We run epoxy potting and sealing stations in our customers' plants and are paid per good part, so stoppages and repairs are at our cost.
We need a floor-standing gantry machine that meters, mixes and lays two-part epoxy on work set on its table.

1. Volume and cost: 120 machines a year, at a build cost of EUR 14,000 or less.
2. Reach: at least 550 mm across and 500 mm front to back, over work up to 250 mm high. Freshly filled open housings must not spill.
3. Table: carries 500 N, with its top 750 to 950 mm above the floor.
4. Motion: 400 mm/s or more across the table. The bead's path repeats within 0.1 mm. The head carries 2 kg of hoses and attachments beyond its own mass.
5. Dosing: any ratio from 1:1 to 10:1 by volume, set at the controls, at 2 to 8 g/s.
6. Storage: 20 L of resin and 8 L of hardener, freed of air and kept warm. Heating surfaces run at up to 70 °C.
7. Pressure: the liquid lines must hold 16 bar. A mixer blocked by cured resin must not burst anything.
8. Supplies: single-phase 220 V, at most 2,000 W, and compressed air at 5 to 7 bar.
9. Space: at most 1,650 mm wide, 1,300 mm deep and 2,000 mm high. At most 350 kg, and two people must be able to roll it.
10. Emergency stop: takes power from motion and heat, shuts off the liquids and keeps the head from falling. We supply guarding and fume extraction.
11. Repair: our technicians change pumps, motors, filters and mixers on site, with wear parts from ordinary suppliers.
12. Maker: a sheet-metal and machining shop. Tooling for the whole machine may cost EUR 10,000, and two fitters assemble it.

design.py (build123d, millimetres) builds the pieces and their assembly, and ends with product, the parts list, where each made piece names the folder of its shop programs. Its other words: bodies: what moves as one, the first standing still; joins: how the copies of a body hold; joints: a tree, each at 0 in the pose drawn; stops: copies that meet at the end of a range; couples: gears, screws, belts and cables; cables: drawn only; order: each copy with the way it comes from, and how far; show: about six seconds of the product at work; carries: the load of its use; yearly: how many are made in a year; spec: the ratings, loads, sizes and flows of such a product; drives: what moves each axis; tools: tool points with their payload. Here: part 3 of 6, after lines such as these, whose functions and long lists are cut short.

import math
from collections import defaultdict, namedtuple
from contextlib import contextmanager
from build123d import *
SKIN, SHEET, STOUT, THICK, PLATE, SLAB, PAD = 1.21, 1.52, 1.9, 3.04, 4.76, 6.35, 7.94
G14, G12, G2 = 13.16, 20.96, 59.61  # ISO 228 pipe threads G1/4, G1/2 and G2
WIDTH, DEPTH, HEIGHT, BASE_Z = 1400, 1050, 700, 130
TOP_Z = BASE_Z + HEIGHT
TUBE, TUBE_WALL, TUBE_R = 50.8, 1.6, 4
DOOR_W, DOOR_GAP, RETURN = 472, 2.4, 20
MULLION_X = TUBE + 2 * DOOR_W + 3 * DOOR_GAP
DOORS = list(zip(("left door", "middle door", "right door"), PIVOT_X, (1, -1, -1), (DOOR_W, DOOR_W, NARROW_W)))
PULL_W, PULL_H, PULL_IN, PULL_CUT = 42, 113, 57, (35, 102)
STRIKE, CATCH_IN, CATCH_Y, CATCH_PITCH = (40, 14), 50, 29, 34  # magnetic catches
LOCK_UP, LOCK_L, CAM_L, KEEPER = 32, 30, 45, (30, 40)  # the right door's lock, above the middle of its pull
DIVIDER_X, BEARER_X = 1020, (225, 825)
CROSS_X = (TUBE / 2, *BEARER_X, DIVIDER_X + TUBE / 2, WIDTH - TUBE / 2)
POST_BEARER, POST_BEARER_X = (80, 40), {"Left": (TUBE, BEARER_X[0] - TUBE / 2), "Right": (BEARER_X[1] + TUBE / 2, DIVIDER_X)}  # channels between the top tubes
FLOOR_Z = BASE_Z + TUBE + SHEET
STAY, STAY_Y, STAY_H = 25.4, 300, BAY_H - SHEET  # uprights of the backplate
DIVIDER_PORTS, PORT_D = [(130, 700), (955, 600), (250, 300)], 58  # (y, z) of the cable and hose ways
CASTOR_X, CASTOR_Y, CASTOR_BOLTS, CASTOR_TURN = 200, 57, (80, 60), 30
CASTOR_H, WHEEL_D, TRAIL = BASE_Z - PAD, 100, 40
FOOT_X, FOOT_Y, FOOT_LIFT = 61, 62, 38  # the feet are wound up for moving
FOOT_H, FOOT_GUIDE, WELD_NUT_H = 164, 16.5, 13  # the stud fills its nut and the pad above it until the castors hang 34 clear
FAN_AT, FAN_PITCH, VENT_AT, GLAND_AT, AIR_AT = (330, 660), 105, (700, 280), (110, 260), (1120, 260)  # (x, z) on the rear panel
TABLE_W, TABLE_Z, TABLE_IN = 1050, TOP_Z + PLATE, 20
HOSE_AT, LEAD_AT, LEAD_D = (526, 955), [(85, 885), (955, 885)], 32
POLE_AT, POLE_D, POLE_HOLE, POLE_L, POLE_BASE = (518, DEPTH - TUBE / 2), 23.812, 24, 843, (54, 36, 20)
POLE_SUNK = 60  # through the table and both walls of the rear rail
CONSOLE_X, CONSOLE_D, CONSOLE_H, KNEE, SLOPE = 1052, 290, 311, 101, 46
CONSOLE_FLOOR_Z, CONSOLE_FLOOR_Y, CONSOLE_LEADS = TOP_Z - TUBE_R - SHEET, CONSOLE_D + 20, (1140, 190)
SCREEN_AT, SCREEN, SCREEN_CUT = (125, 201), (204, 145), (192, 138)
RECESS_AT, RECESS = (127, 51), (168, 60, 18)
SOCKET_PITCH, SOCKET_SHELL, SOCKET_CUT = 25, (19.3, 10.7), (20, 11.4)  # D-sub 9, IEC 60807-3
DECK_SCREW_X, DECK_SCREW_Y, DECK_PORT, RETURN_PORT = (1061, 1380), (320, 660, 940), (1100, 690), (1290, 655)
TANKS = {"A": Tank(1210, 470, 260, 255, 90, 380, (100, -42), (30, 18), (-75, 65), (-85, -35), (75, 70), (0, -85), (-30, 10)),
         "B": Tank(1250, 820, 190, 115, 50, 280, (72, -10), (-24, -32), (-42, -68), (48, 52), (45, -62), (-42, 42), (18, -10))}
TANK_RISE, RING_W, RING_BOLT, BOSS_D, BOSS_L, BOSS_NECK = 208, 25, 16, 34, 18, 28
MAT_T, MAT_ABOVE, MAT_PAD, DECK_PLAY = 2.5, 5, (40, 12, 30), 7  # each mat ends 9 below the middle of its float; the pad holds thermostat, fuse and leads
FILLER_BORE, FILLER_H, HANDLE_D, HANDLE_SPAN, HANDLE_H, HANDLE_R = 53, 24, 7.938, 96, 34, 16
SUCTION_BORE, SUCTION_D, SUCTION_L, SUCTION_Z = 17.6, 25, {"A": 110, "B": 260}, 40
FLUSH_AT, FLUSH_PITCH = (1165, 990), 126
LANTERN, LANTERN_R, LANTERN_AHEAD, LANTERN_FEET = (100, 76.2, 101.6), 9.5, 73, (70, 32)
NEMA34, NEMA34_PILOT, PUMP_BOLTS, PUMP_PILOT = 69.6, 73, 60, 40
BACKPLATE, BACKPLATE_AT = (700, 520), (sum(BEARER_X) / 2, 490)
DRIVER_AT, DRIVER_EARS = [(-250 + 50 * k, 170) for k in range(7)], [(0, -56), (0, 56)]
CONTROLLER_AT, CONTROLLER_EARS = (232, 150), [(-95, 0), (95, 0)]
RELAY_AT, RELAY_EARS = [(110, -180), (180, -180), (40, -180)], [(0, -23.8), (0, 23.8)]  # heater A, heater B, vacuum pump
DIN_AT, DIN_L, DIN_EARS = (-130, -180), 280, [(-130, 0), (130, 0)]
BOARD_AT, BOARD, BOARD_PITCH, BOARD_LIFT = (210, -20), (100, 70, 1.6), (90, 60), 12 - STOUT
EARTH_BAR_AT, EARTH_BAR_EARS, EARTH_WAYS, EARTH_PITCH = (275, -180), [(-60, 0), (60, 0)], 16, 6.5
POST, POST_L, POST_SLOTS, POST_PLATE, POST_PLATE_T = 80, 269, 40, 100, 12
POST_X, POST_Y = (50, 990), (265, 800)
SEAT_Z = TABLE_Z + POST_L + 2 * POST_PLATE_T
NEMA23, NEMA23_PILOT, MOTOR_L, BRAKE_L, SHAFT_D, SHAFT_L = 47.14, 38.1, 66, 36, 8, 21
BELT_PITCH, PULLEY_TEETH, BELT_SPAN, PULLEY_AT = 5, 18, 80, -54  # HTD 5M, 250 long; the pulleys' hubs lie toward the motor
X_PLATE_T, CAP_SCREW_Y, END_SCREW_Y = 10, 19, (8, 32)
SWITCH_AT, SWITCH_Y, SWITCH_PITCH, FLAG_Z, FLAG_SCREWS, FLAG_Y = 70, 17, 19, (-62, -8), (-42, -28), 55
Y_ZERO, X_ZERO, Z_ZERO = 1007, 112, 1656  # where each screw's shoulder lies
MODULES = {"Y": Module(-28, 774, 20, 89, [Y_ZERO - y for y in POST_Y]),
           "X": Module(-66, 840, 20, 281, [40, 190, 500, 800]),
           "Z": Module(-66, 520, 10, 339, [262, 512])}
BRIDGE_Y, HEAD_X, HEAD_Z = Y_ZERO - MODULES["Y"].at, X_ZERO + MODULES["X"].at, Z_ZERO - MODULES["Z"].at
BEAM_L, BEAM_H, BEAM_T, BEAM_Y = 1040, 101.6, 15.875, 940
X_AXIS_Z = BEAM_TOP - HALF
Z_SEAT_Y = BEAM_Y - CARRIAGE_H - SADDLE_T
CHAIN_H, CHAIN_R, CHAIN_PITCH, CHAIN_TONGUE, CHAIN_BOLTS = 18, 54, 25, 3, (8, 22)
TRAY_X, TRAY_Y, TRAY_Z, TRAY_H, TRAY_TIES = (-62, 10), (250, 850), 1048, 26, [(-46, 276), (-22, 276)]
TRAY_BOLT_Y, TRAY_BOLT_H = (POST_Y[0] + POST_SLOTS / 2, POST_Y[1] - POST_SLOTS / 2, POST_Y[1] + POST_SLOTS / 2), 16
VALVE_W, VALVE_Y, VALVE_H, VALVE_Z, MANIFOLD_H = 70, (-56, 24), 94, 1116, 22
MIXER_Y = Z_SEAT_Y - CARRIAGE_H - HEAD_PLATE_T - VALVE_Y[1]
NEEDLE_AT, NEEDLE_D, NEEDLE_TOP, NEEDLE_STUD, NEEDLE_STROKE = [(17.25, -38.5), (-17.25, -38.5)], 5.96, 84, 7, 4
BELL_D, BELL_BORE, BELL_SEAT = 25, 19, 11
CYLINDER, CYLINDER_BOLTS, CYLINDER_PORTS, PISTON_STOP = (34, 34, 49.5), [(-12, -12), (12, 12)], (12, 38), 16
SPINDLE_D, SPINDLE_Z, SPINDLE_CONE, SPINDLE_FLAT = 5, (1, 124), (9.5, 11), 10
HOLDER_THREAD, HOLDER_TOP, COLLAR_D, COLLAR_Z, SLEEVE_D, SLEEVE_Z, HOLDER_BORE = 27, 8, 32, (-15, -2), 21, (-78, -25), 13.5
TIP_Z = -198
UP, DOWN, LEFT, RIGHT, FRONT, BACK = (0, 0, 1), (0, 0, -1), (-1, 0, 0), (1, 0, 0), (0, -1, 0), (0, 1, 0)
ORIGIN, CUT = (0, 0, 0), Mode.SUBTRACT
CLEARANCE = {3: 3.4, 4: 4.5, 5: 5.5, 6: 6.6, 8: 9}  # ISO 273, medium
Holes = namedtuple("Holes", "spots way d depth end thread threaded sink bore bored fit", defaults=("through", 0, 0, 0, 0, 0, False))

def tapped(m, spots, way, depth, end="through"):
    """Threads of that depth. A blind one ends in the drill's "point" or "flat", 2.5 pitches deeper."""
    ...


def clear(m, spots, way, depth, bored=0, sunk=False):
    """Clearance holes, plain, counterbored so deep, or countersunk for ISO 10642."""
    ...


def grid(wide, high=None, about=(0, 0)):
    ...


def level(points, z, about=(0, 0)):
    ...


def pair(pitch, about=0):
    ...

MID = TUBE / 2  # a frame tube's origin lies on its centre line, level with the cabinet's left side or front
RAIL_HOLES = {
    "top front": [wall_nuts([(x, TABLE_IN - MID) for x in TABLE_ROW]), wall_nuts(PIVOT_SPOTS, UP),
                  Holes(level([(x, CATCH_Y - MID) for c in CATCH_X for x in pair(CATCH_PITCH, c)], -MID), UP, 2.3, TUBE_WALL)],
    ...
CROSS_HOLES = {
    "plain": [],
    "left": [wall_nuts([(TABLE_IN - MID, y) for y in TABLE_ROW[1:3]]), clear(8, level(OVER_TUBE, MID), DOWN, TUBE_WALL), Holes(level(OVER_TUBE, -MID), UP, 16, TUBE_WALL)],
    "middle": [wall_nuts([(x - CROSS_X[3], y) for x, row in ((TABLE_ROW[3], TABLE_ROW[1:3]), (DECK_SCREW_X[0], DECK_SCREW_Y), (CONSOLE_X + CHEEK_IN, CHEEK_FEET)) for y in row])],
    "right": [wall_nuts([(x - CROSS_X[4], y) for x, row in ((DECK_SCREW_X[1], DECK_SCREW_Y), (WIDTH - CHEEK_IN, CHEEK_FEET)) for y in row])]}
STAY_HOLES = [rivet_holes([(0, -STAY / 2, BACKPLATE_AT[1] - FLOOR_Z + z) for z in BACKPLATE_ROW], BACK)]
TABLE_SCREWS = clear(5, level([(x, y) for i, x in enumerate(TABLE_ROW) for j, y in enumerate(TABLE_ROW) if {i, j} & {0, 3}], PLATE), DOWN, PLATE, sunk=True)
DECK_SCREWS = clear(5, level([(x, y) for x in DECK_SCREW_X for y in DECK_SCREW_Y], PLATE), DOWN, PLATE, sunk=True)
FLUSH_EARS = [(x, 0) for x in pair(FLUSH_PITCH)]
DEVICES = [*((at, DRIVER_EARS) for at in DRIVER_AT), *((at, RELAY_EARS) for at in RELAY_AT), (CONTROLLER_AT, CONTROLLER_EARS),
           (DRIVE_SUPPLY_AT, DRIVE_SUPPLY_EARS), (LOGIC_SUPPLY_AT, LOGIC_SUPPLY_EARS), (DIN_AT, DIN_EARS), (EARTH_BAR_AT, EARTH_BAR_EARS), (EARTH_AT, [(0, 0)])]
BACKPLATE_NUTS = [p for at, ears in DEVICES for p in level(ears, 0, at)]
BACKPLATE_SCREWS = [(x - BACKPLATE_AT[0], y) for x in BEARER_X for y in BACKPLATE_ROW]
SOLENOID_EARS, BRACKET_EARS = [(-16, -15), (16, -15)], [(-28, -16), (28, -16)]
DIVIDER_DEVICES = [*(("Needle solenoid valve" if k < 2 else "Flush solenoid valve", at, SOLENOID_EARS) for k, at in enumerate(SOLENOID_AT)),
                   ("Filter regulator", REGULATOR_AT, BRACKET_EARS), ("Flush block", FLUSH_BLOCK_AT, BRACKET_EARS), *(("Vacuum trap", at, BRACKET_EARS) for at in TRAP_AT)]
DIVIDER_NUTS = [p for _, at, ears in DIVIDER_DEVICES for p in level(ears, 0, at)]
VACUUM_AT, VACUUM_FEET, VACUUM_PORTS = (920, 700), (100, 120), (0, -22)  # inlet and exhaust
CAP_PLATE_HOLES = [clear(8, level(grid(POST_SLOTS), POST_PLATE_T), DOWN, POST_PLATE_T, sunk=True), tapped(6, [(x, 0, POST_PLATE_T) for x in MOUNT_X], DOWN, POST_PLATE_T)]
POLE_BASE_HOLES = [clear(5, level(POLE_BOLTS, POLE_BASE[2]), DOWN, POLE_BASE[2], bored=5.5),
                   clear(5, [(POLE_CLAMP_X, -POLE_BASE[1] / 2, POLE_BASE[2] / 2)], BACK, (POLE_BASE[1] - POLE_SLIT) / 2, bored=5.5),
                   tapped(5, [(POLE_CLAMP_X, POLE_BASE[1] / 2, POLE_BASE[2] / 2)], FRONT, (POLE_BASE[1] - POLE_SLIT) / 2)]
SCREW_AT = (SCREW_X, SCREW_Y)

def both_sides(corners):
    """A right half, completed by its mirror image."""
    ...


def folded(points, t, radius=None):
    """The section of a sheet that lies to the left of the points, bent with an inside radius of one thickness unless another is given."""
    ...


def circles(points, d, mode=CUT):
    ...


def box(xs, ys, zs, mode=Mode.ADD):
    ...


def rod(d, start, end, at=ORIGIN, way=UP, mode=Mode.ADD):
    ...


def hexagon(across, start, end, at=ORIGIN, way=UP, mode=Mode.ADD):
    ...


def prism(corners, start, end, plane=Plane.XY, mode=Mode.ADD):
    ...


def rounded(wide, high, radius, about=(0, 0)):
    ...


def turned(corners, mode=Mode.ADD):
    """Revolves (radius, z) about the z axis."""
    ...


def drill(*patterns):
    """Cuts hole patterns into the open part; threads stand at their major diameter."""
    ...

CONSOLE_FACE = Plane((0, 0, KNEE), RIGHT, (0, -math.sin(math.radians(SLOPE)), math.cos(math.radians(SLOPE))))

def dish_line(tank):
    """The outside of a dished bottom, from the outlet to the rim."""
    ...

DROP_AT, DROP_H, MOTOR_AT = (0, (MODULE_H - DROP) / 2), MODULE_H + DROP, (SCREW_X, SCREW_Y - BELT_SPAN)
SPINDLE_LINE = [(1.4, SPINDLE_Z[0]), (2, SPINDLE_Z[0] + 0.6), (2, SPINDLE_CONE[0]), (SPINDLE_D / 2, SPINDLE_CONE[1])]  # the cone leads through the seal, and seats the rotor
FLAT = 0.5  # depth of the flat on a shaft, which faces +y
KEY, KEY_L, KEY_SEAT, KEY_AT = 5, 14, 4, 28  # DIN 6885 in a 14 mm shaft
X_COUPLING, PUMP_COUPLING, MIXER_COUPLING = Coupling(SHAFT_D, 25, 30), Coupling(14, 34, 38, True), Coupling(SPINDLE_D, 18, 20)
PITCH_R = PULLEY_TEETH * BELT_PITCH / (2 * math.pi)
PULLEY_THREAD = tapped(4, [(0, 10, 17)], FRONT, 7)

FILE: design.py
def make_pulley():
    with BuildPart() as pulley:
        with BuildSketch():
            Circle(PITCH_R - 0.57)
            with PolarLocations(PITCH_R - 1.2, PULLEY_TEETH):
                Circle(1.55, mode=CUT)
        extrude(amount=13)
        rod(33, 0, 1)
        rod(33, 12, 13)
        rod(20, 13, 21)
        rod(SHAFT_D, 0, 21, mode=CUT)
        drill(PULLEY_THREAD)
    return pulley.part


def make_belt():
    with BuildPart() as belt:
        with BuildSketch(), Locations((0, -BELT_SPAN / 2)):
            SlotCenterToCenter(BELT_SPAN, 2 * (PITCH_R + 1.17), rotation=90)
            SlotCenterToCenter(BELT_SPAN, 2 * (PITCH_R - 0.57), rotation=90, mode=CUT)
        extrude(amount=9)
    return belt.part


def make_chain_end(wide, links, bolt_y):
    """An end bracket at -x, and the links that never roll."""
    long = links * CHAIN_PITCH
    with BuildPart() as end:
        box((0, long), pair(wide), (0, CHAIN_H))
        box((0, long), pair(wide - 6), (2, CHAIN_H - 2), CUT)
        for k in range(1, links):
            box(pair(4, k * CHAIN_PITCH), pair(wide - 6), (0, CHAIN_H), CUT)
        box((-30, 2), pair(wide), (0, CHAIN_TONGUE))
        drill(clear(4, [(-x, bolt_y, CHAIN_TONGUE) for x in CHAIN_BOLTS], DOWN, CHAIN_TONGUE))
    return end.part


def make_home_switch():
    with BuildPart() as switch:
        box((0, 3), pair(8), pair(26))
        box((0, 16), (-12, 17), pair(12.5))
        box((6.4, 11.4), (8, 17), pair(13), CUT)
        drill(clear(3, [(0, 0, z) for z in pair(SWITCH_PITCH)], RIGHT, 3))
    return switch.part


# ---------------------------------------------------------------- bought fluid parts
CYLINDER_THREADS = Holes([(0, -CYLINDER[1] / 2, z) for z in CYLINDER_PORTS], BACK, 2, 7, "flat", 5, 4.5)


def make_cylinder_barrel():
    wide, deep, high = CYLINDER
    with BuildPart() as barrel:
        with BuildSketch():
            RectangleRounded(wide, deep, 3)
            with Locations(*grid(14, deep), *grid(wide, 10)):  # sensor grooves
                Rectangle(3, 3, mode=CUT)
            circles(CYLINDER_BOLTS, CLEARANCE[4])
        extrude(amount=high)
        rod(20, PISTON_STOP, PISTON_STOP + NEEDLE_STROKE + 13, mode=CUT)
        rod(8.1, 0, PISTON_STOP, mode=CUT)
        drill(CYLINDER_THREADS)
    return barrel.part


def make_cylinder_piston():
    end, top = NEEDLE_TOP - VALVE_H, PISTON_STOP + NEEDLE_STROKE + 12
    with BuildPart() as piston:
        turned([(2, end), (4, end), (4, top - 12), (9.95, top - 12), (9.95, top), (0, top), (0, end + 9), (2, end + 9)])
    return piston.part


def make_push_in_elbow(thread, stud, tube):
    """Its stud points to -z and its mouth to +y."""
    with BuildPart() as elbow:
        rod(thread, -stud, 0)
        hexagon(thread + 4, 0, 4)
        rod(tube + 4, 4, tube + 11)
        rod(tube + 3.6, 0, 15, (0, 0, tube / 2 + 8), BACK)
        rod(thread / 2, -stud, tube / 2 + 9, mode=CUT)
        rod(tube, 0, 15, (0, 0, tube / 2 + 8), BACK, CUT)
    return elbow.part


TEE_BRANCH, TEE_L, ELBOW_REACH, PORT_RISE, CHECK_L, FLUSH_CHECK_L, HOSE_END_L = 25, 42, 13, 12, 62, 58, 50


def make_tee():
    with BuildPart() as tee:
        rod(G14, -7, 0, way=RIGHT)
        hexagon(17, 0, 6, way=RIGHT)
        rod(14, 6, 11, way=RIGHT)
        rod(18, 11, TEE_L, way=RIGHT)
        rod(17, 0, PORT_RISE, (TEE_BRANCH, 0, 0))
        rod(G14, PORT_RISE, PORT_RISE + 7, (TEE_BRANCH, 0, 0))
        rod(7, -7, TEE_L, way=RIGHT, mode=CUT)
        rod(6, 0, PORT_RISE + 7, (TEE_BRANCH, 0, 0), mode=CUT)
        rod(G14, TEE_L - 8, TEE_L, way=RIGHT, mode=CUT)
    return tee.part


def make_elbow():
    with BuildPart() as elbow:
        turned([(0, -9), (8.5, -9, 6), (8.5, PORT_RISE), (G14 / 2, PORT_RISE), (G14 / 2, PORT_RISE + 7), (0, PORT_RISE + 7)])
        rod(15, -ELBOW_REACH, 0, way=RIGHT)
        rod(G14, -ELBOW_REACH - 7, -ELBOW_REACH, way=RIGHT)
        rod(5, -ELBOW_REACH - 7, 0, way=RIGHT, mode=CUT)
        rod(6, -3, PORT_RISE + 7, mode=CUT)
    return elbow.part


def make_check_valve():
    with BuildPart() as valve:
        hexagon(19, 0, 7)
        rod(17, 7, 10)
        hexagon(19, 10, CHECK_L)
        rod(6, 0, CHECK_L, mode=CUT)
        rod(G14, 0, 8, mode=CUT)
        rod(G14, CHECK_L - 8, CHECK_L, mode=CUT)
    return valve.part


def make_flush_check_valve():
    with BuildPart() as valve:
        hexagon(17, 0, FLUSH_CHECK_L - 10)
        rod(11, FLUSH_CHECK_L - 10, FLUSH_CHECK_L)
        rod(6, 0, FLUSH_CHECK_L, mode=CUT)
        rod(G14, 0, 8, mode=CUT)
    return valve.part


def make_hose_end():
    with BuildPart() as end:
        rod(G14, -7, 0)
        hexagon(17, 0, 6)
        rod(13, 6, HOSE_END_L)
        hexagon(17, 10, 24)
        rod(6, -7, HOSE_END_L, mode=CUT)
    return end.part


def make_mixer_tube():
    with BuildPart() as tube:
        turned([(BELL_BORE / 2, BELL_SEAT), (BELL_D / 2, BELL_SEAT), (BELL_D / 2, HOLDER_TOP), (6.5, HOLDER_TOP), (6.5, TIP_Z + 36), (4.5, TIP_Z + 28), (4.5, TIP_Z + 10), (2, TIP_Z), (1.2, TIP_Z),
                (2, TIP_Z + 28), (5.2, TIP_Z + 37), (5.2, HOLDER_TOP + 1.5), (BELL_BORE / 2, HOLDER_TOP + 1.5)])
    return tube.part


def make_mixer_rotor():
    with BuildPart() as rotor:
        rod(7.4, -3, SPINDLE_CONE[1])
        turned([(0, SPINDLE_Z[0] - 1.5), (2, SPINDLE_Z[0] - 1.5), *SPINDLE_LINE[2:], (0, SPINDLE_CONE[1])], CUT)
        rod(3, TIP_Z + 42, -3)
        for k in range(16):
            with Locations(Location((0, 0, -10 - 9.5 * k), (0, 0, 90 * k)) * Rotation(35, 0, 0)):
                Box(7.6, 1.2, 8)
    return rotor.part


def make_cup():
    with BuildPart() as cup:
        turned([(0, 0), (23, 0), (34, 93), (36, 93), (36, 95), (33, 95), (22, 1), (0, 1)])
    return cup.part


def make_purge_cup():
    with BuildPart() as cup:
        turned([(0, 0), (21.5, 0), (28, 58), (27, 58), (20.6, 1), (0, 1)])
    return cup.part


DRYER_H = 261


def make_dryer_caps():
    with BuildPart() as caps:
        turned([(3, -7), (G14 / 2, -7), (G14 / 2, 0), (10, 0), (10, 14), (16, 22), (29, 32), (29, 54), (3, 54)])
        turned([(3, 214), (29, 214), (29, 236), (14, 246), (10, 252), (8, DRYER_H), (3, DRYER_H)])
        with Locations((0, 0, 43), (0, 0, 225)), PolarLocations(29, 12):
            Box(5, 5, 20)
    return caps.part


def make_dryer_nipple():
    with BuildPart() as nipple:
        hexagon(12, DRYER_H, DRYER_H + 5)
        rod(6, DRYER_H - 6, DRYER_H)
        rod(3, DRYER_H - 6, DRYER_H + 5, mode=CUT)
    return nipple.part


def make_ball_valve(thread, across, long, stud=0):
    """Male at -z, female or with a stud at +z, its lever toward +y."""
    with BuildPart() as valve:
        rod(thread, -0.45 * thread, long + stud)
        hexagon(across, 0, long)
        rod(10, 0, across / 2 + 8, (0, 0, long / 2), BACK)
        box(pair(9), (across / 2 + 8, across / 2 + 14), pair(0.7 * long, long / 2))
        rod(0.55 * thread, -thread, long + stud, mode=CUT)
        if not stud:
            rod(thread, long - 10, long, mode=CUT)
    return valve.part


def make_vacuum_valve():
    with BuildPart() as valve:
        add(make_push_in_elbow(G14, 6, 6))
        rod(14, 16, 24)
        prism(rounded(30, 9, 4), 24, 36)
    return valve.part


VENT_VALVE_L, OUTLET_VALVE_L, UNION_L, STRAINER_L, GAUGE_RISE, GAUGE_D = 56, 55, 12, 87, 75, 68


def make_strainer():
    """Its collar meets the outlet valve at z = 0. The mesh comes out through the cap, toward +y."""
    with BuildPart() as strainer:
        turned([(0, 0), (9.4, 0), (9.4, 3), (7.5, 3), (7.5, 16), (15, 16, 2), (15, 62, 2), (9, 62), (9, STRAINER_L - 4), (7.5, STRAINER_L), (0, STRAINER_L)])
        rod(26, 0, 42, (0, 0, 27), (0, 1, 1))
        hexagon(27, 42, 52, (0, 0, 27), (0, 1, 1))
        rod(12, 0, STRAINER_L, mode=CUT)
    return strainer.part


def make_union_nut():
    with BuildPart() as nut:
        hexagon(27, -10, 5)
        turned([(0, -10), (G12 / 2, -10), (G12 / 2, 0), (9.5, 0), (9.5, 3), (7.6, 3), (7.6, 5), (0, 5)], CUT)
    return nut.part


def make_heater(tank):
    with BuildPart() as mat:
        rod(tank.d + 2 * MAT_T, 0, tank.heated)
        box(pair(MAT_PAD[0]), (-tank.d / 2 - MAT_PAD[1], 0), (tank.heated - MAT_PAD[2], tank.heated))
        rod(tank.d, 0, tank.heated, mode=CUT)
    return mat.part


def make_filler_cap():
    with BuildPart() as cap:
        turned([(0, FILLER_H), (G2 / 2, FILLER_H), (G2 / 2, 9), (33, 9), (33, FILLER_H + 4, 2), (0, FILLER_H + 4)])
        with Locations((0, 0, 17)), PolarLocations(33, 12):
            Box(4, 5, 14)
    return cap.part


def make_gauge_case():
    with BuildPart() as case:
        rod(G14, -6, 0)
        hexagon(17, 0, 10)
        rod(12, 10, GAUGE_RISE - 30)
        rod(GAUGE_D - 5, -14, 14, (0, 0, GAUGE_RISE), FRONT)
        rod(GAUGE_D, 8, 16, (0, 0, GAUGE_RISE), FRONT)
        rod(GAUGE_D - 10, 10, 11, (0, 0, GAUGE_RISE), FRONT, CUT)
        rod(GAUGE_D - 12, 11, 16, (0, 0, GAUGE_RISE), FRONT, CUT)
        box(pair(16), (-10, -4), pair(16, GAUGE_RISE), CUT)
    return case.part


def make_gauge_dial():
    with BuildPart() as dial:
        rod(GAUGE_D - 10, 10, 11)
        rod(2.2, 10, 11, mode=CUT)
        with Locations((0, 0, 11)), PolarLocations(24, 21, -45, 270, endpoint=True):
            Box(5, 0.8, 0.6, mode=CUT)
    return dial.part


def make_gauge_pointer():
    with BuildPart() as pointer:
        prism([(-7, 5), (-5, 7), (17, -16.4), (16.4, -17)], 11.6, 12.2)
        rod(7, 11.2, 13.5)
        rod(2, 10, 12)
        box(pair(16), pair(16), (4, 10))  # its movement
    return pointer.part


FLOAT_PLUG = 14


def make_float_switch(long):
    """Screwed into the lid from below."""
    with BuildPart() as switch:
        rod(G14, 0, SLAB + 4)
        rod(10, SLAB + 4, SLAB + FLOAT_PLUG)
        hexagon(19, -6, 0)
        turned([(0, -6), (4, -6), (4, 36 - long), (14, 36 - long, 6), (14, 6 - long, 6), (4, 6 - long), (4, -long), (0, -long)])
    return switch.part


def make_star_knob():
    with BuildPart() as knob:
        with BuildSketch(Plane.XY.offset(10)):
            Circle(15)
            with PolarLocations(17, 5):
                Circle(6, mode=CUT)
        extrude(amount=10)
        rod(14, 0, 10)
        rod(6, -16, 0)
    return knob.part


FLUSH_H = 232


def make_flush_tank():
    with BuildPart() as tank:
        turned([(0, 0), (54, 0), (54, FLUSH_H, 14), (0, FLUSH_H)])
        turned([(0, 3), (52, 3), (52, FLUSH_H - 10, 12), (0, FLUSH_H - 10)], CUT)
        prism(rounded(FLUSH_PITCH + 16, 24, 4), 0, 3)
        hexagon(17, FLUSH_H, FLUSH_H + 36)
        drill(clear(5, level(FLUSH_EARS, 0), UP, 3), FLUSH_THREADS)
    return tank.part


FLUSH_THREADS = tapped(G14, [(x, 0, FLUSH_H) for x in pair(56)], DOWN, 10)
PUMP_L, PUMP_SIDE = 64, 46
PUMP_THREAD = Holes([(PUMP_SIDE / 2, 0, -35)], LEFT, 6, 16, "flat", G14, 8)


def make_pump_case():
    """Its flange lies on z = 0, its suction tail points to +y."""
    with BuildPart() as case:
        prism(rounded(76, 76, 8), -10, 0)
        prism(rounded(PUMP_SIDE, 76, 8), -PUMP_L, -10)
        rod(PUMP_PILOT, 0, 3)
        rod(18, 38, 62, (0, 0, -35), BACK)
        rod(12, 20, 62, (0, 0, -35), BACK, CUT)
        rod(14.2, -20, 3, mode=CUT)
        drill(clear(6, level(grid(PUMP_BOLTS), 0), DOWN, 10), PUMP_THREAD)
    return case.part


RELIEF_SIDE, DELIVERY_X, SPILL_X, SWITCH_H = 32, 19, 46, 52
RELIEF_THREADS = [Holes([(x, 0, RELIEF_SIDE / 2) for x in (DELIVERY_X, SPILL_X)], DOWN, 6, RELIEF_SIDE / 2, "flat", G14, 8),
                  Holes([(SPILL_X, RELIEF_SIDE / 2, 0)], FRONT, 6, 11, "flat", G14, 8)]


def make_relief_valve():
    """Screwed into a pump's outlet; the hose and the pressure switch stand on top, and it spills toward +y."""
    with BuildPart() as valve:
        rod(G14, -7, 0, way=RIGHT)
        hexagon(17, 0, 6, way=RIGHT)
        box((6, 60), pair(RELIEF_SIDE), pair(RELIEF_SIDE))
        hexagon(22, 60, 88, way=RIGHT)
        rod(7, -7, SPILL_X + 4, way=RIGHT, mode=CUT)
        drill(*RELIEF_THREADS)
    return valve.part


def make_pressure_switch():
    with BuildPart() as switch:
        rod(G14, -7, 0)
        hexagon(24, 0, 22)
        turned([(0, 22), (11, 22), (11, 42), (5, SWITCH_H), (0, SWITCH_H)])
    return switch.part


VACUUM_THREADS = Holes(level(grid(*VACUUM_FEET), 0), UP, 6, 10, "flat", 6, 10)


def make_vacuum_pump():
    with BuildPart() as pump:
        for spot in VACUUM_THREADS.spots:
            rod(22, 0, 16, spot)
        prism(rounded(124, 144, 10), 16, 22)
        rod(96, -95, 75, (0, 0, 68), BACK)
        prism(rounded(70, 70, 8, (0, 35)), 90, 150)
        for x in VACUUM_PORTS:
            rod(12, 70, 85, (x, 0, 135), BACK)
        box(pair(40), (-80, -40), (105, 130))
        drill(VACUUM_THREADS)
    return pump.part


def ears(spots, wide, high, m=4):
    """A device's mounting flange, 3 thick."""
    prism(rounded(wide, high, 2), 0, 3)
    drill(clear(m, level(spots, 0), UP, 3))


def make_solenoid_valve():
    with BuildPart() as valve:
        ears(SOLENOID_EARS, 42, 44, 3)
        box(pair(22), (-40, 25), (0, 34))
        prism(rounded(21, 34, 3, (0, 42)), 2, 52)
        for y in (-28, -8, 12):
            rod(11, 34, 46, (0, y, 0))
    return valve.part


def make_regulator():
    with BuildPart() as unit:
        ears(BRACKET_EARS, 68, 44, 3)
        box(pair(40), pair(36), (0, 46))
        rod(34, -80, 55, (0, 0, 26), BACK)
        rod(13, -34, 34, (0, 0, 26), RIGHT)
        rod(32, 46, 62)
    return unit.part


FLUSH_BLOCK_PORTS, FLUSH_BLOCK_H = grid(20), 42  # purge air and solvent in, A and B out


def make_flush_block():
    with BuildPart() as block:
        ears(BRACKET_EARS, 68, 44, 3)
        box(pair(40), pair(40), (0, FLUSH_BLOCK_H - 12))
        for spot in level(FLUSH_BLOCK_PORTS, FLUSH_BLOCK_H):
            rod(11, -12, 0, spot)
    return block.part


TRAP_PORTS = [(x, 30, 26) for x in pair(20)]


def make_vacuum_trap():
    with BuildPart() as trap:
        ears(BRACKET_EARS, 68, 44, 3)
        box(pair(44), pair(36), (0, 48))
        rod(42, -130, 0, (0, 0, 26), BACK)
        for spot in TRAP_PORTS:
            rod(11, -12, 0, spot, BACK)
    return trap.part


# ---------------------------------------------------------------- bought electrics
def terminals(count, at, z, pitch=9.5, way=(1, 0)):
    """A strip of screw terminals that stands on z."""
    spots = [(at[0] + way[0] * pitch * k, at[1] + way[1] * pitch * k, z + 10) for k in (n - (count - 1) / 2 for n in range(count))]
    box(pair(count * pitch if way[0] else 11, at[0]), pair(count * pitch if way[1] else 11, at[1]), (z, z + 10))
    drill(Holes(spots, DOWN, 0.55 * pitch, 2, "flat"))


DRIVER_H, CONTROLLER_H = 76, 42


def make_driver():
    with BuildPart() as driver:
        ears(DRIVER_EARS, 34, 122)
        box(pair(34), pair(100), (3, DRIVER_H))
        with Locations(*[(-17, 0, z) for z in range(14, 70, 9)]):
            Box(14, 100, 5, mode=CUT)
        terminals(6, (5, -25), DRIVER_H, 5, (0, 1))
        terminals(12, (5, 22), DRIVER_H, 3.8, (0, 1))
    return driver.part


def make_controller():
    with BuildPart() as controller:
        ears(CONTROLLER_EARS, 202, 110)
        prism(rounded(178, 110, 4), 3, CONTROLLER_H)
        for y in pair(90):
            terminals(20, (0, y), CONTROLLER_H, 7.6)
    return controller.part


def make_supply(spots, wide, high):
    long = 2 * spots[1][0] - 11
    with BuildPart() as supply:
        ears(spots, long + 22, wide)
        box(pair(long), pair(wide), (3, high))
        with Locations((0, 10, high)), GridLocations(10, 0, 9, 1):
            Box(4, wide / 2, 2, mode=CUT)
        terminals(7, (0, 8 - wide / 2), high)
    return supply.part


def make_solid_state_relay():
    with BuildPart() as relay:
        ears(RELAY_EARS, 45, 58)
        box(pair(45), pair(38), (3, 20))
        for y in pair(26):
            terminals(2, (0, y), 20, 14)
    return relay.part


def make_din_rail():
    """EN 60715, 35 x 7.5."""
    with BuildPart() as rail:
        prism(both_sides([(13.5, 0), (13.5, 6.5), (17.5, 6.5), (17.5, 7.5), (12.5, 7.5), (12.5, 1)]), *pair(DIN_L), Plane.YZ)
        drill(clear(4, level(DIN_EARS, 0), UP, 1))
    return rail.part


def make_rail_device(wide, poles, high):
    """Clips over the lips of a 35 mm rail, whose top is z = 0."""
    with BuildPart() as device:
        prism(both_sides([(15, 0), (15, 9), (17.5, 9), (17.5, -1), (17, -1), (17.5, -3), (19, -3), (19, 9), (21, 9), (21, 0), (40, 0), (40, high - 22), (22, high - 22), (22, high)]), *pair(wide), Plane.YZ)
        box(pair(wide - 8), pair(10), (high, high + 6))
        for y in pair(64):
            terminals(poles, (0, y), high - 22, (wide - 4) / poles)
    return device.part


def make_earth_bar():
    with BuildPart() as bar:
        ears(EARTH_BAR_EARS, 130, 13)
        terminals(EARTH_WAYS, (0, 0), 3, EARTH_PITCH)
    return bar.part


def make_earth_lug():
    with BuildPart() as lug:
        prism(rounded(9, 22, 4, (0, -6.5)), 0, 1)
        box(pair(6), (-20, -10), (0, 6))
        rod(4.3, 0, 1, mode=CUT)
    return lug.part


FAN_THREADS = tapped(4, level(grid(FAN_PITCH), 0), UP, 25)


def make_fan_frame():
    with BuildPart() as frame:
        prism(rounded(120, 120, 6), 0, 25)
        rod(114, 0, 25, mode=CUT)
        box(pair(116), pair(5), (22, 25))
        box(pair(5), pair(116), (22, 25))
        rod(42, 20, 25)
        drill(FAN_THREADS)
    return frame.part


def make_fan_rotor():
    with BuildPart() as rotor:
        rod(42, 3, 20)
        with PolarLocations(36, 7), Locations(Location((0, 0, 11), (30, 0, 0))):
            Box(36, 24, 1.2)
    return rotor.part


def make_bulkhead(bore):
    """A cable gland or an air coupling with an M20 x 1.5 neck."""
    with BuildPart() as bulkhead:
        rod(20, -10, 0)
        hexagon(24, 0, 6)
        turned([(0, 6), (11, 6), (11, 24, 4), (0, 24)])
        rod(bore, -10, 24, mode=CUT)
    return bulkhead.part

def make_screen_case():
    with BuildPart() as case:
        prism(rounded(*SCREEN, 5), 0, 6)
        chamfer(case.edges().group_by(Axis.Z)[-1], 1.5)
        box(pair(156), pair(90, 4), (5, 6), CUT)
        box(pair(SCREEN_CUT[0] - 1), pair(SCREEN_CUT[1] - 1), (-30, 0))
        box(pair(60), (-50, -38), (-38, -30))
    return case.part


def make_pane(wide, high):
    with BuildPart() as pane:
        box(pair(wide), pair(high), (0, 0.8))
    return pane.part


def make_panel_clamp(wide, high):
    with BuildPart() as clamp:
        box(pair(wide + 8), pair(high + 8), (-SHEET - 8, -SHEET))
        box(pair(wide), pair(high), (-20, 0), CUT)
    return clamp.part


def make_temperature_controller():
    with BuildPart() as case:
        prism(rounded(48, 48, 2), 0, 8)
        box(pair(40), pair(26, 7), (7, 8), CUT)
        box(pair(44.4), pair(44.4), (-70, 0))
        with Locations((0, 0, -70)), GridLocations(32, 7, 2, 6):
            Cylinder(2.5, 4, mode=CUT)
    return case.part


def make_controller_keys():
    with BuildPart() as keys:
        box(pair(40), pair(10, -15), (8, 8.4))
        with Locations((0, -15, 8.8)), GridLocations(10, 0, 4, 1):
            Cylinder(3, 0.8)
    return keys.part


def make_button_body(neck, bezel, high, deep):
    """A threaded barrel whose bezel stands on the panel at z = 0."""
    with BuildPart() as body:
        turned([(0, -deep), (neck / 2 - 1.5, -deep), (neck / 2 - 1.5, -14), (neck / 2, -14), (neck / 2, 0), (bezel / 2, 0), (bezel / 2, high - 1), (bezel / 2 - 1, high),
                (bezel / 2 - 3, high), (bezel / 2 - 3, 0.5), (0, 0.5)])
        for x in pair(8):
            box(pair(0.8, x), pair(4), (-deep - 6, -deep))
    return body.part


def make_button_cap(d, high):
    with BuildPart() as cap:
        turned([(0, 0.5), (d / 2, 0.5), (d / 2, high, 0.8), (0, high)])
    return cap.part


def make_push_button():
    with BuildPart() as button:
        add(make_button_body(19, 22, 2, 28))
        add(make_button_cap(15, 2.4))
    return button.part


def make_mushroom():
    with BuildPart() as head:
        turned([(0, 0.5), (10, 0.5), (10, 14), (15.5, 14), (15.5, 24, 3), (8, 26), (0, 26)])
    return head.part


def make_buzzer():
    with BuildPart() as buzzer:
        add(make_button_body(22, 30, 10, 38))
        turned([(0, 0.5), (12.5, 0.5), (12.5, 13, 2), (0, 13)])
        with Locations((0, 0, 13)), PolarLocations(6, 6):
            Box(6, 1.5, 3, mode=CUT)
    return buzzer.part


def make_pendant_socket():
    with BuildPart() as socket:
        prism(rounded(31, 12.5, 1.5), 0, 1)
        prism(rounded(*SOCKET_SHELL, 3), -4.5, 0)
        prism(both_sides([(7.2, -4, 2), (8.5, 4, 2)]), -10, 7)
        drill(clear(3, [(x, 0, 0) for x in pair(SOCKET_PITCH)], UP, 1), Holes([(1.37 * k, -1.4 if k % 2 else 1.4, 7) for k in range(-4, 5)], DOWN, 1.1, 4, "flat"))
    return socket.part


# ---------------------------------------------------------------- bought cabinet fittings
AXLE = (-TRAIL, 0, WHEEL_D / 2 - CASTOR_H)


def make_castor_plate():
    with BuildPart() as plate:
        prism(rounded(100, 85, 8), -3, 0)
        rod(64, -10, -3)
        drill(clear(8, level(grid(*CASTOR_BOLTS), 0), DOWN, 3))
    return plate.part


def make_castor_fork():
    x, _, z = AXLE
    leg = [(32, -13), (22, -40), (x + 8, z - 16, 12), (x - 18, z - 6, 12), (x + 4, -13)]
    with BuildPart() as fork:
        rod(66, -14, -10)
        box((x + 4, 30), pair(49), (-16, -13))
        prism(leg, 22, 24.5, Plane.XZ)
        prism(leg, -24.5, -22, Plane.XZ)
        rod(10, -33, 33, AXLE, BACK)
        hexagon(17, 24.5, 31, AXLE, BACK)
        hexagon(17, 24.5, 31, AXLE, FRONT)
        prism(folded([(x + 10, -19), (x - 32, -19), (x - 56, -52), (x - 68, -56)], 2.5), *pair(45), Plane.XZ)  # brake pedal, pressed down
    return fork.part


def make_castor_wheel():
    r = WHEEL_D / 2
    half = [(5.1, 21.8), (13, 21.8), (15, 11), (r - 14, 11), (r - 11, 16), (r, 16, 7)]
    with BuildPart() as wheel:
        turned([*half, *((c[0], -c[1], *c[2:]) for c in reversed(half))])
    return wheel.part


def make_foot():
    with BuildPart() as foot:
        turned([(0, 9), (39, 9), (39, 16), (14, 34), (8, 34), (8, FOOT_H), (0, FOOT_H)])
        hexagon(22, 34, 44)
    return foot.part


def make_foot_pad():
    with BuildPart() as pad:
        turned([(0, 0), (39, 0, 2), (39, 9), (0, 9)])
    return pad.part


def make_pull():
    with BuildPart() as pull:
        prism(both_sides([(PULL_CUT[0] / 2 - 0.2, 16, 5), (PULL_CUT[0] / 2 - 0.2, 0), (PULL_W / 2, 0), (PULL_W / 2, -2.5, 1), (14, -2.5, 1), (14, 14, 5)]), *pair(PULL_H - 20), Plane.XZ)
    return pull.part


def make_pull_ends():
    inner, edge = PULL_H / 2 - 10, PULL_CUT[1] / 2
    with BuildPart() as ends:
        prism(rounded(PULL_W, 10, 2, (0, inner + 5)), -3, 0)
        box(pair(PULL_CUT[0] - 0.4), (inner, inner + 1.5), (0, 16))
        prism([(inner, 16), (inner, 14.8), (edge - 1.3, 14.8), (edge - 1.3, SKIN), (edge + 0.5, SKIN), (edge - 0.1, 6), (edge - 0.1, 16)], *pair(14), Plane.YZ)  # barb
        mirror(about=Plane.XZ)
    return ends.part


def make_locking_pull():
    """Has a key lock in its recess. The cam hangs down, as it does when unlocked; the key turns it toward the mullion."""
    with BuildPart() as pull:
        add(make_pull())
        rod(19, 2, LOCK_L, (0, LOCK_UP, 0))
        box(pair(2), pair(8, LOCK_UP), (2, 4), CUT)
        box(pair(15), (LOCK_UP - CAM_L, LOCK_UP + 8), (LOCK_L, LOCK_L + 2.5))
    return pull.part


def make_catch():
    """Hangs under the top rail, its poles toward -y."""
    with BuildPart() as catch:
        box(pair(46), pair(14), (-3, 0))
        box(pair(26), (RETURN - CATCH_Y, 7), (-16, 0))
        drill(clear(3, [(x, 0, 0) for x in pair(CATCH_PITCH)], DOWN, 3))
    return catch.part


# ---------------------------------------------------------------- places and order of assembly
PLACES, BODIES, JOINS, ORDER = defaultdict(list), defaultdict(list, frame=[]), [], []
JOINTS, COUPLES, STOPS, DRIVES = [], [], [], []
BENCHES = [ORDER]
WORLD = Location()


def frame(origin, x=RIGHT, z=UP):
    return Plane(origin, x, z).location


def point(place, spot=ORIGIN):
    return [round(v, 3) for v in (place * Pos(*spot)).position]


def heading(place, way):
    return [round(v, 6) for v in (place * Pos(*way)).position - place.position]


def copy_of(piece, place, body="frame"):
    PLACES[piece].append(place)
    BODIES[body].append(f"{piece}-{len(PLACES[piece])}")
    return BODIES[body][-1]


def step(copies, way=UP, travel=60, **more):
    BENCHES[-1].append({"put": list(copies), **(more or {"from": list(way), "travel": travel})})
    return copies


def put(piece, place, way=UP, travel=60, body="frame"):
    """One copy, which comes from that way in its own coordinates."""
    return step([copy_of(piece, place, body)], heading(place, way), travel)[0]


def put_unit(place, way, travel, *parts, body="frame"):
    """The parts of one bought unit: each a name, or a name with its place in the unit and perhaps a body of its own."""
    parts = [(part, WORLD) if isinstance(part, str) else part for part in parts]
    return step([copy_of(name, place * at, *(own or [body])) for name, at, *own in parts], heading(place, way), travel)


@contextmanager
def bench(name, way=UP, travel=150, **path):
    """What is put inside is built aside, and then fitted as one."""
    BENCHES.append([])
    yield
    ORDER.append({"group": name, "steps": BENCHES.pop()})
    step(["@" + name], way, travel, **path)


def screws(kind, m, length, place, spots, way=UP, body="frame", travel=0, lock="thread lock", **path):
    """Screws whose heads bear at the spots and look that way."""
    piece = f"{kind} screw M{m}x{length}" + f" with {lock}" * (kind in ("Button", "Set") and length <= 2 * m)  # too short to stay tight by their stretch
    return step([copy_of(piece, place * Plane(spot, z_dir=way).location, body) for spot in spots], heading(place, way), travel or length + 2, **path)


def screws_in(kind, m, length, place, holes, body="frame", spots=slice(None)):
    seats = [Vector(s) + Vector(holes.way) * holes.bored for s in holes.spots[spots]]
    return screws(kind, m, length, place, seats, tuple(-Vector(holes.way)), body, length + holes.bored + 2)


def join(how, copy, *others):
    JOINS.extend([copy, other, how] for other in others)
    return copy


def hinge(name, on, place, **more):
    JOINTS.append({"name": name, "type": "hinge", "on": on, "moves": name, "at": point(place), "axis": heading(place, UP), **more})


def fit_coupling(piece, size, place, way, body):
    """Slides it on from that way and sets the screw of the shaft that is there; gives back how to set the other."""
    put(piece, place, way, size.long, body)
    tip = KEY_SEAT + KEY if size.keyed else size.bore / 2 - FLAT
    set_screw = lambda side: screws("Set", 4, 6, place, [(0, tip + 6, side * way[2] * 0.3 * size.long)], BACK, body, 50)
    set_screw(-1)
    return lambda: set_screw(1)


def weld_cabinet():
    low, high, middle = BASE_Z + MID, TOP_Z - MID, BASE_Z + HEIGHT / 2
    sills = [put("Bottom front rail", Pos(0, MID, low))]
    joists = [join("weld", put("Cross tube", Pos(x, 0, low)), *sills) for x in CROSS_X]
    sills.append(join("weld", put("Bottom rear rail", Pos(0, DEPTH - MID, low), BACK), *joists))
    for corner, hand, sill in zip(CORNERS, (1, -1, 1, -1), (0, 0, 1, 1)):
        near = joists[:2] if corner.position.X == 0 else joists[-1:]
        pad = join("weld", put("Left castor pad" if hand > 0 else "Right castor pad", corner, DOWN), sills[sill], *near)
        join("weld", put("Weld nut M16", corner * Pos(hand * FOOT_X, FOOT_Y, -WELD_NUT_H), DOWN), pad)
    floor = join("weld", put("Floor", Pos(0, 0, FLOOR_Z - SHEET)), *joists)
    frames = [[join("weld", put("Upright", Pos(MID, y, BASE_Z)), sill), join("weld", put("Upright", Pos(WIDTH - MID, y, BASE_Z) * Rot(0, 0, 180)), sill),
               join("weld", put("Mullion", Pos(MULLION_X + MID, y, BASE_Z + TUBE)), sill)] for y, sill in zip((MID, DEPTH - MID), sills)]
    heads = [join("weld", put(piece, Pos(0, y, high)), *posts) for piece, y, posts in zip(("Top front rail", "Top rear rail"), (MID, DEPTH - MID), frames)]
    bearers = [join("weld", put(piece, Pos(x, 0, high)), *heads) for piece, x in zip(("Left top tube", "Cross tube", "Cross tube", "Middle top tube", "Right top tube"), CROSS_X)]
    for x, bearer in zip(BEARER_X, bearers[1:]):
        join("weld", put("Backplate stay", Pos(x, STAY_Y + STAY / 2, FLOOR_Z), RIGHT), floor, bearer)
    with bench("divider", LEFT, 60):
        divider = join("weld", put("Divider", DIVIDER), floor, bearers[3])
        clinch(3, divider, DIVIDER, DIVIDER_NUTS, 0)
    for side, tubes in zip(POST_BEARER_X, (bearers[:2], bearers[2:4])):
        for y in POST_Y:
            join("weld", put(f"{side} post bearer", Pos(0, y, TOP_Z)), *tubes)
    join("weld", put("Console floor", Pos(0, 0, CONSOLE_FLOOR_Z)), heads[0], *bearers[3:])
    join("weld", put("Lock keeper", frame((MULLION_X + TUBE + KEEPER[0] / 2, LOCK_L - THICK - 1, middle + LOCK_UP), RIGHT, BACK), RIGHT), frames[0][2])
    for side, (x, way) in enumerate(((0, RIGHT), (WIDTH, LEFT))):
        join("weld", put("Side panel", frame((x, DEPTH / 2, middle), BACK, way), DOWN), joists[-side], bearers[-side], frames[0][side], frames[1][side])


CORNERS = [Pos(x, y, BASE_Z - PAD) * Rot(0, 0, turn) for x, y, turn in ((0, 0, 0), (WIDTH, 0, 0), (WIDTH, DEPTH, 180), (0, DEPTH, 180))]
DIVIDER = frame((DIVIDER_X - SHEET, 0, 0), BACK, RIGHT)
PANEL = frame((BACKPLATE_AT[0], STAY_Y - STOUT, BACKPLATE_AT[1]), RIGHT, FRONT)  # the backplate's face
REAR = frame((0, DEPTH + SKIN, 0), RIGHT, FRONT)
CONSOLE = Pos(CONSOLE_X, 0, TOP_Z)
FACE = CONSOLE * CONSOLE_FACE.location
WELL = CONSOLE * frame((RECESS_AT[0], RECESS[2], RECESS_AT[1]), RIGHT, FRONT)  # the floor of the recess
VALVE = Pos(HEAD_X, MIXER_Y, VALVE_Z)
SEATS = {"left Y": frame((POST_X[0], Y_ZERO, SEAT_Z), RIGHT, FRONT), "right Y": frame((POST_X[1], Y_ZERO, SEAT_Z), RIGHT, FRONT),
         "X": frame((X_ZERO, BEAM_Y, X_AXIS_Z), UP, RIGHT), "Z": frame((HEAD_X, Z_SEAT_Y, Z_ZERO), RIGHT, DOWN)}
RAIL_DEVICES = {"Circuit breaker": (-95, 36, 2, 68), "Contactor": (-45, 45, 4, 78), "Safety relay": (0, 23, 3, 90), "Terminal strip": (70, 84, 12, 44)}  # along the rail, width, poles, height


def set_rivet_nuts():
    tubes = {**{f"{which.capitalize()} rail": holes for which, holes in RAIL_HOLES.items()},
             **{f"{which.capitalize()} top tube": holes for which, holes in CROSS_HOLES.items() if holes}, "Backplate stay": STAY_HOLES}
    for piece, patterns in tubes.items():
        for count, place in enumerate(PLACES[piece], 1):
            for holes in (h for h in patterns if h.sink):
                out = tuple(-Vector(holes.way))
                nuts = step([copy_of("Rivet nut", place * Plane(spot, z_dir=out).location) for spot in holes.spots], heading(place, out))
                join("crimp", f"{piece}-{count}", *nuts)


def clinch(m, sheet, place, spots, z):
    """Nuts pressed into the underside of a sheet, which lies at z."""
    join("press", sheet, *step([copy_of(f"Clinch nut M{m}", place * frame((*spot[:2], z), RIGHT, DOWN)) for spot in spots], heading(place, DOWN)))


def earth(name, metal, body="frame"):
    """A stud with its lug, lock washer and nut. It is welded on and capped before the coat, but stands in the order with its lug"""
    place = EARTH_STUDS[name]
    join("weld", put("Earth stud", place, body=body), metal)
    for piece, z in (("Earth lug", 1), ("Toothed lock washer", 2), ("Nut M4", 2.5)):
        put(piece, place * Pos(0, 0, z), body=body)


def tank_stud(tank):
    out = (Vector(DECK_PORT) - Vector(tank[:2])).normalized()
    return frame(Vector(*tank[:2], TABLE_Z + PAD) + out * (tank.d / 2 + 16), Vector(UP).cross(out))


EARTH_STUDS = {"cabinet": frame((DIVIDER_X - SHEET, 420, 280), FRONT, LEFT), "console": CONSOLE * frame((SHEET, 160, 90), BACK, RIGHT),
               "console back": CONSOLE * frame((130, CONSOLE_D, 90), RIGHT, FRONT), "rear panel": REAR * Pos(GLAND_AT[0] + 70, 300, SKIN), **{name: tank_stud(tank) for name, tank in TANKS.items()},
               **{name: frame((x + hand * 50, SKIN, 330), LEFT, BACK) for name, x, hand, _ in DOORS}}


def fit_running_gear():
    for corner, hand in zip(CORNERS, (1, -1, 1, -1)):
        castor = Pos(point(corner, (hand * CASTOR_X, CASTOR_Y, 0)))
        swivel = Rot(0, 0, CASTOR_TURN)
        put_unit(castor, DOWN, 60, "Castor plate", ("Castor fork", swivel), ("Castor wheel", swivel * frame(AXLE, RIGHT, BACK)))
        for x, y in grid(*CASTOR_BOLTS):
            screws("Hexagon", 8, 10, castor, [(x, y, -3)], DOWN, path=[(0, 0, -10.4), (0, 2.5 * y, 0), (0, 0, -130)])
        x, y, z = point(corner, (hand * FOOT_X, FOOT_Y, 0))
        with bench(f"foot {len(PLACES['Levelling foot']) + 1}", DOWN, 100):
            put_unit(Pos(x, y, FOOT_LIFT), DOWN, 60, "Levelling foot", "Levelling foot pad")
            put("Nut M16", Pos(x, y, z - WELD_NUT_H - 14.8), UP, 120)


def fit_electrics():
    earth("cabinet", "Divider-1")
    with bench("backplate", FRONT, 140):
        plate = put("Backplate", PANEL * Pos(0, 0, -STOUT))
        clinch(4, plate, PANEL, BACKPLATE_NUTS, -STOUT)
        join("press", plate, *step([copy_of("Board standoff", PANEL * Pos(*spot, -STOUT)) for spot in grid(*BOARD_PITCH, BOARD_AT)], BACK))
        for piece, (at, spots) in zip(["Stepper driver"] * 7 + ["Solid state relay"] * len(RELAY_AT) + ["Motion controller", "Drive supply", "Logic supply", "DIN rail", "Earth bar", "Earth lug"], DEVICES):
            put(piece, PANEL * Pos(*at))
            if piece == "Earth lug":
                put("Toothed lock washer", PANEL * Pos(*at, 1))
            screws("Button", 4, 8, PANEL, level(spots, {"DIN rail": 1, "Earth lug": 1.5}.get(piece, 3), at), lock="nylon patch")  # a liquid lock would crack the plastic cases
        for piece, (x, *_) in RAIL_DEVICES.items():
            join("snap", put(piece, PANEL * Pos(DIN_AT[0] + x, DIN_AT[1], 7.5)), "DIN rail-1")
        put("Output board", PANEL * Pos(*BOARD_AT, BOARD_LIFT))
        screws("Button", 3, 6, PANEL, level(grid(*BOARD_PITCH), BOARD_LIFT + BOARD[2], BOARD_AT))
    screws("Button", 5, 12, PANEL, level(BACKPLATE_SCREWS, 0))
    for piece, at, spots in DIVIDER_DEVICES:
        put(piece, DIVIDER * Pos(*at, SHEET))
        screws("Button", 3, 8, DIVIDER, level(spots, SHEET + 3, at))
    step([copy_of("Divider grommet", DIVIDER * Pos(*at)) for at in DIVIDER_PORTS], RIGHT)
    put("Divider grommet", Pos(*CONSOLE_LEADS, CONSOLE_FLOOR_Z))


def pump_place(tank):
    """The middle of its lantern; z runs toward the motor and y upward."""
    return frame((tank.x, tank.y - LANTERN_AHEAD, FLOOR_Z + LANTERN[2] / 2), RIGHT, FRONT)


def relief_place(tank):
    return Pos(point(pump_place(tank), (PUMP_SIDE / 2, 0, -LANTERN[1] / 2 - 35)))


def spill_elbow(tank):
    """On the relief valve, its mouth upward."""
    return relief_place(tank) * frame(RELIEF_THREADS[1].spots[0], LEFT, BACK)


def tank_places(tank):
    """Its axis on the deck, and its outlet, looking down."""
    deck = Pos(tank.x, tank.y, TABLE_Z)
    return deck, deck * frame((0, 0, -tank.sunk - dish_line(tank)[-1][1] - BOSS_L), RIGHT, DOWN)


def fit_pumps():
    for name, tank in TANKS.items():
        at, body, half = pump_place(tank), f"pump {name}", LANTERN[1] / 2
        with bench(body, path=[(0, 0, 100), (-40, 90, 0), (0, 0, HEIGHT)]):
            put("Pump lantern", Pos(at.position))
            with bench(f"{body} with coupling", BACK, 70):
                put_unit(at * Pos(0, 0, -half), DOWN, 60, f"Pump {name}", (f"Pump {name} shaft", Rot(0, 0, -90), body))
                put("Shaft key", at * Pos(0, 0, -half) * Rot(0, 0, -90), BACK, body=body)
                set_other = fit_coupling("Pump coupling", PUMP_COUPLING, at * Rot(0, 0, -90), UP, body)
            screws("Cap", 6, 16, at, level(grid(PUMP_BOLTS), -half - 10), DOWN)
            with bench(f"{body} motor", FRONT, 70):
                flange = at * Pos(0, 0, half) * Rot(0, 180, 0)
                motor = put_unit(flange, DOWN, 60, "Pump motor", ("Pump motor shaft", Rot(0, 0, 90), body))
                put("Shaft key", flange * Rot(0, 0, 90), BACK, body=body)
            screws("Cap", 6, 16, at, level(grid(NEMA34), half + 10))
            set_other()
            put("Relief valve", relief_place(tank), RIGHT)
            for piece, spot in zip(("Hose end", "Pressure switch"), RELIEF_THREADS[0].spots):
                put(piece, relief_place(tank) * Pos(*spot))
            put("Return elbow", spill_elbow(tank))
        screws("Button", 6, 8, WORLD, level(grid(*LANTERN_FEET), FLOOR_Z - SHEET, tuple(at.position)), DOWN)
        suction = at * frame((0, SUCTION_Z, -half - 35), RIGHT, BACK)
        hose = join("press", put(f"Suction hose {name}", suction), f"Pump {name}-1")
        for z in (5, SUCTION_L[name] - 15):  # the upper clip is tightened only once the strainer is in
            join("clamp", put("Hose clip", suction * Pos(0, 0, z) * Rot(0, 0, 180), UP, SUCTION_L[name]), hose)
        union = tank_places(tank)[1] * Pos(0, 0, OUTLET_VALVE_L + UNION_L) * Rot(0, 0, 180 * (name == "B"))  # A's cap looks to the door, B's to the rear panel
        join("press", put_unit(union, DOWN, 40, "Strainer", "Strainer nut")[0], hose)
        hinge(body, "frame", at)
        DRIVES.append({"joint": body, "by": motor, "rated": 4, "peak": 8.5, "speed": 900})
    put("Vacuum pump", Pos(*VACUUM_AT, FLOOR_Z))
    screws("Button", 6, 8, WORLD, level(grid(*VACUUM_FEET), FLOOR_Z - SHEET, VACUUM_AT), DOWN)


def fit_table():
    top = Pos(0, 0, TOP_Z)
    for piece, holes in (("Table", TABLE_SCREWS), ("Tank deck", DECK_SCREWS)):
        put(piece, top)
        screws_in("Countersunk", 5, 16, top, holes)
    put("Hose grommet", top * Pos(*HOSE_AT))
    step([copy_of("Lead grommet", top * Pos(*at)) for at in (*LEAD_AT, DECK_PORT, RETURN_PORT)])
    for x in POST_X:
        for y in POST_Y:
            put("Post foot plate", Pos(x, y, TABLE_Z))
            put("Post", Pos(x, y, TABLE_Z + POST_PLATE_T))
            screws("Cap", 8, 40, top, [(u, v, -TUBE_WALL if u < TUBE else -PLATE) for u, v in grid(POST_SLOTS, about=(x, y))], DOWN,
                   path=[(0, 0, -100), (math.copysign(80, TABLE_W / 2 - x), 0, 0), (0, math.copysign(350, y - DEPTH / 2), 0)])
            if x == POST_X[0]:
                step([copy_of("Slot nut", frame((TRAY_X[1], v, TRAY_Z + TRAY_BOLT_H), FRONT, LEFT)) for v in TRAY_BOLT_Y if abs(v - y) < POST], UP, 80)
            cap = Pos(x, y, SEAT_Z - POST_PLATE_T)
            put("Post cap plate", cap)
            screws_in("Countersunk", 8, 30, cap, CAP_PLATE_HOLES[0])
    put("Chain tray", Pos(0, 0, TRAY_Z), LEFT)
    screws("Button", 5, 10, WORLD, [(TRAY_X[1] - THICK, y, TRAY_Z + TRAY_BOLT_H) for y in TRAY_BOLT_Y], LEFT)
    pole = Pos(*POLE_AT, TABLE_Z)
    clamp = put("Pole base", pole)
    screws_in("Cap", 5, 20, pole, POLE_BASE_HOLES[0])
    join("clamp", clamp, put("Hose pole", pole * Pos(0, 0, -POLE_SUNK), UP, 100))
    screws_in("Cap", 5, 25, pole, POLE_BASE_HOLES[1])


def motor_place(name):
    start = MODULES[name[-1]].start
    return SEATS[name] * (Pos(*SCREW_AT, start - X_PLATE_T) if name in ("X", "Z") else Pos(*MOTOR_AT, start) * Rot(0, 180, 0))


def fit_buffer(place, post, body):
    if post:
        put(f"Stop post {post}", place, body=body)
    put("Hard buffer" if post else "Buffer", place * Pos(0, 0, post), body=body)
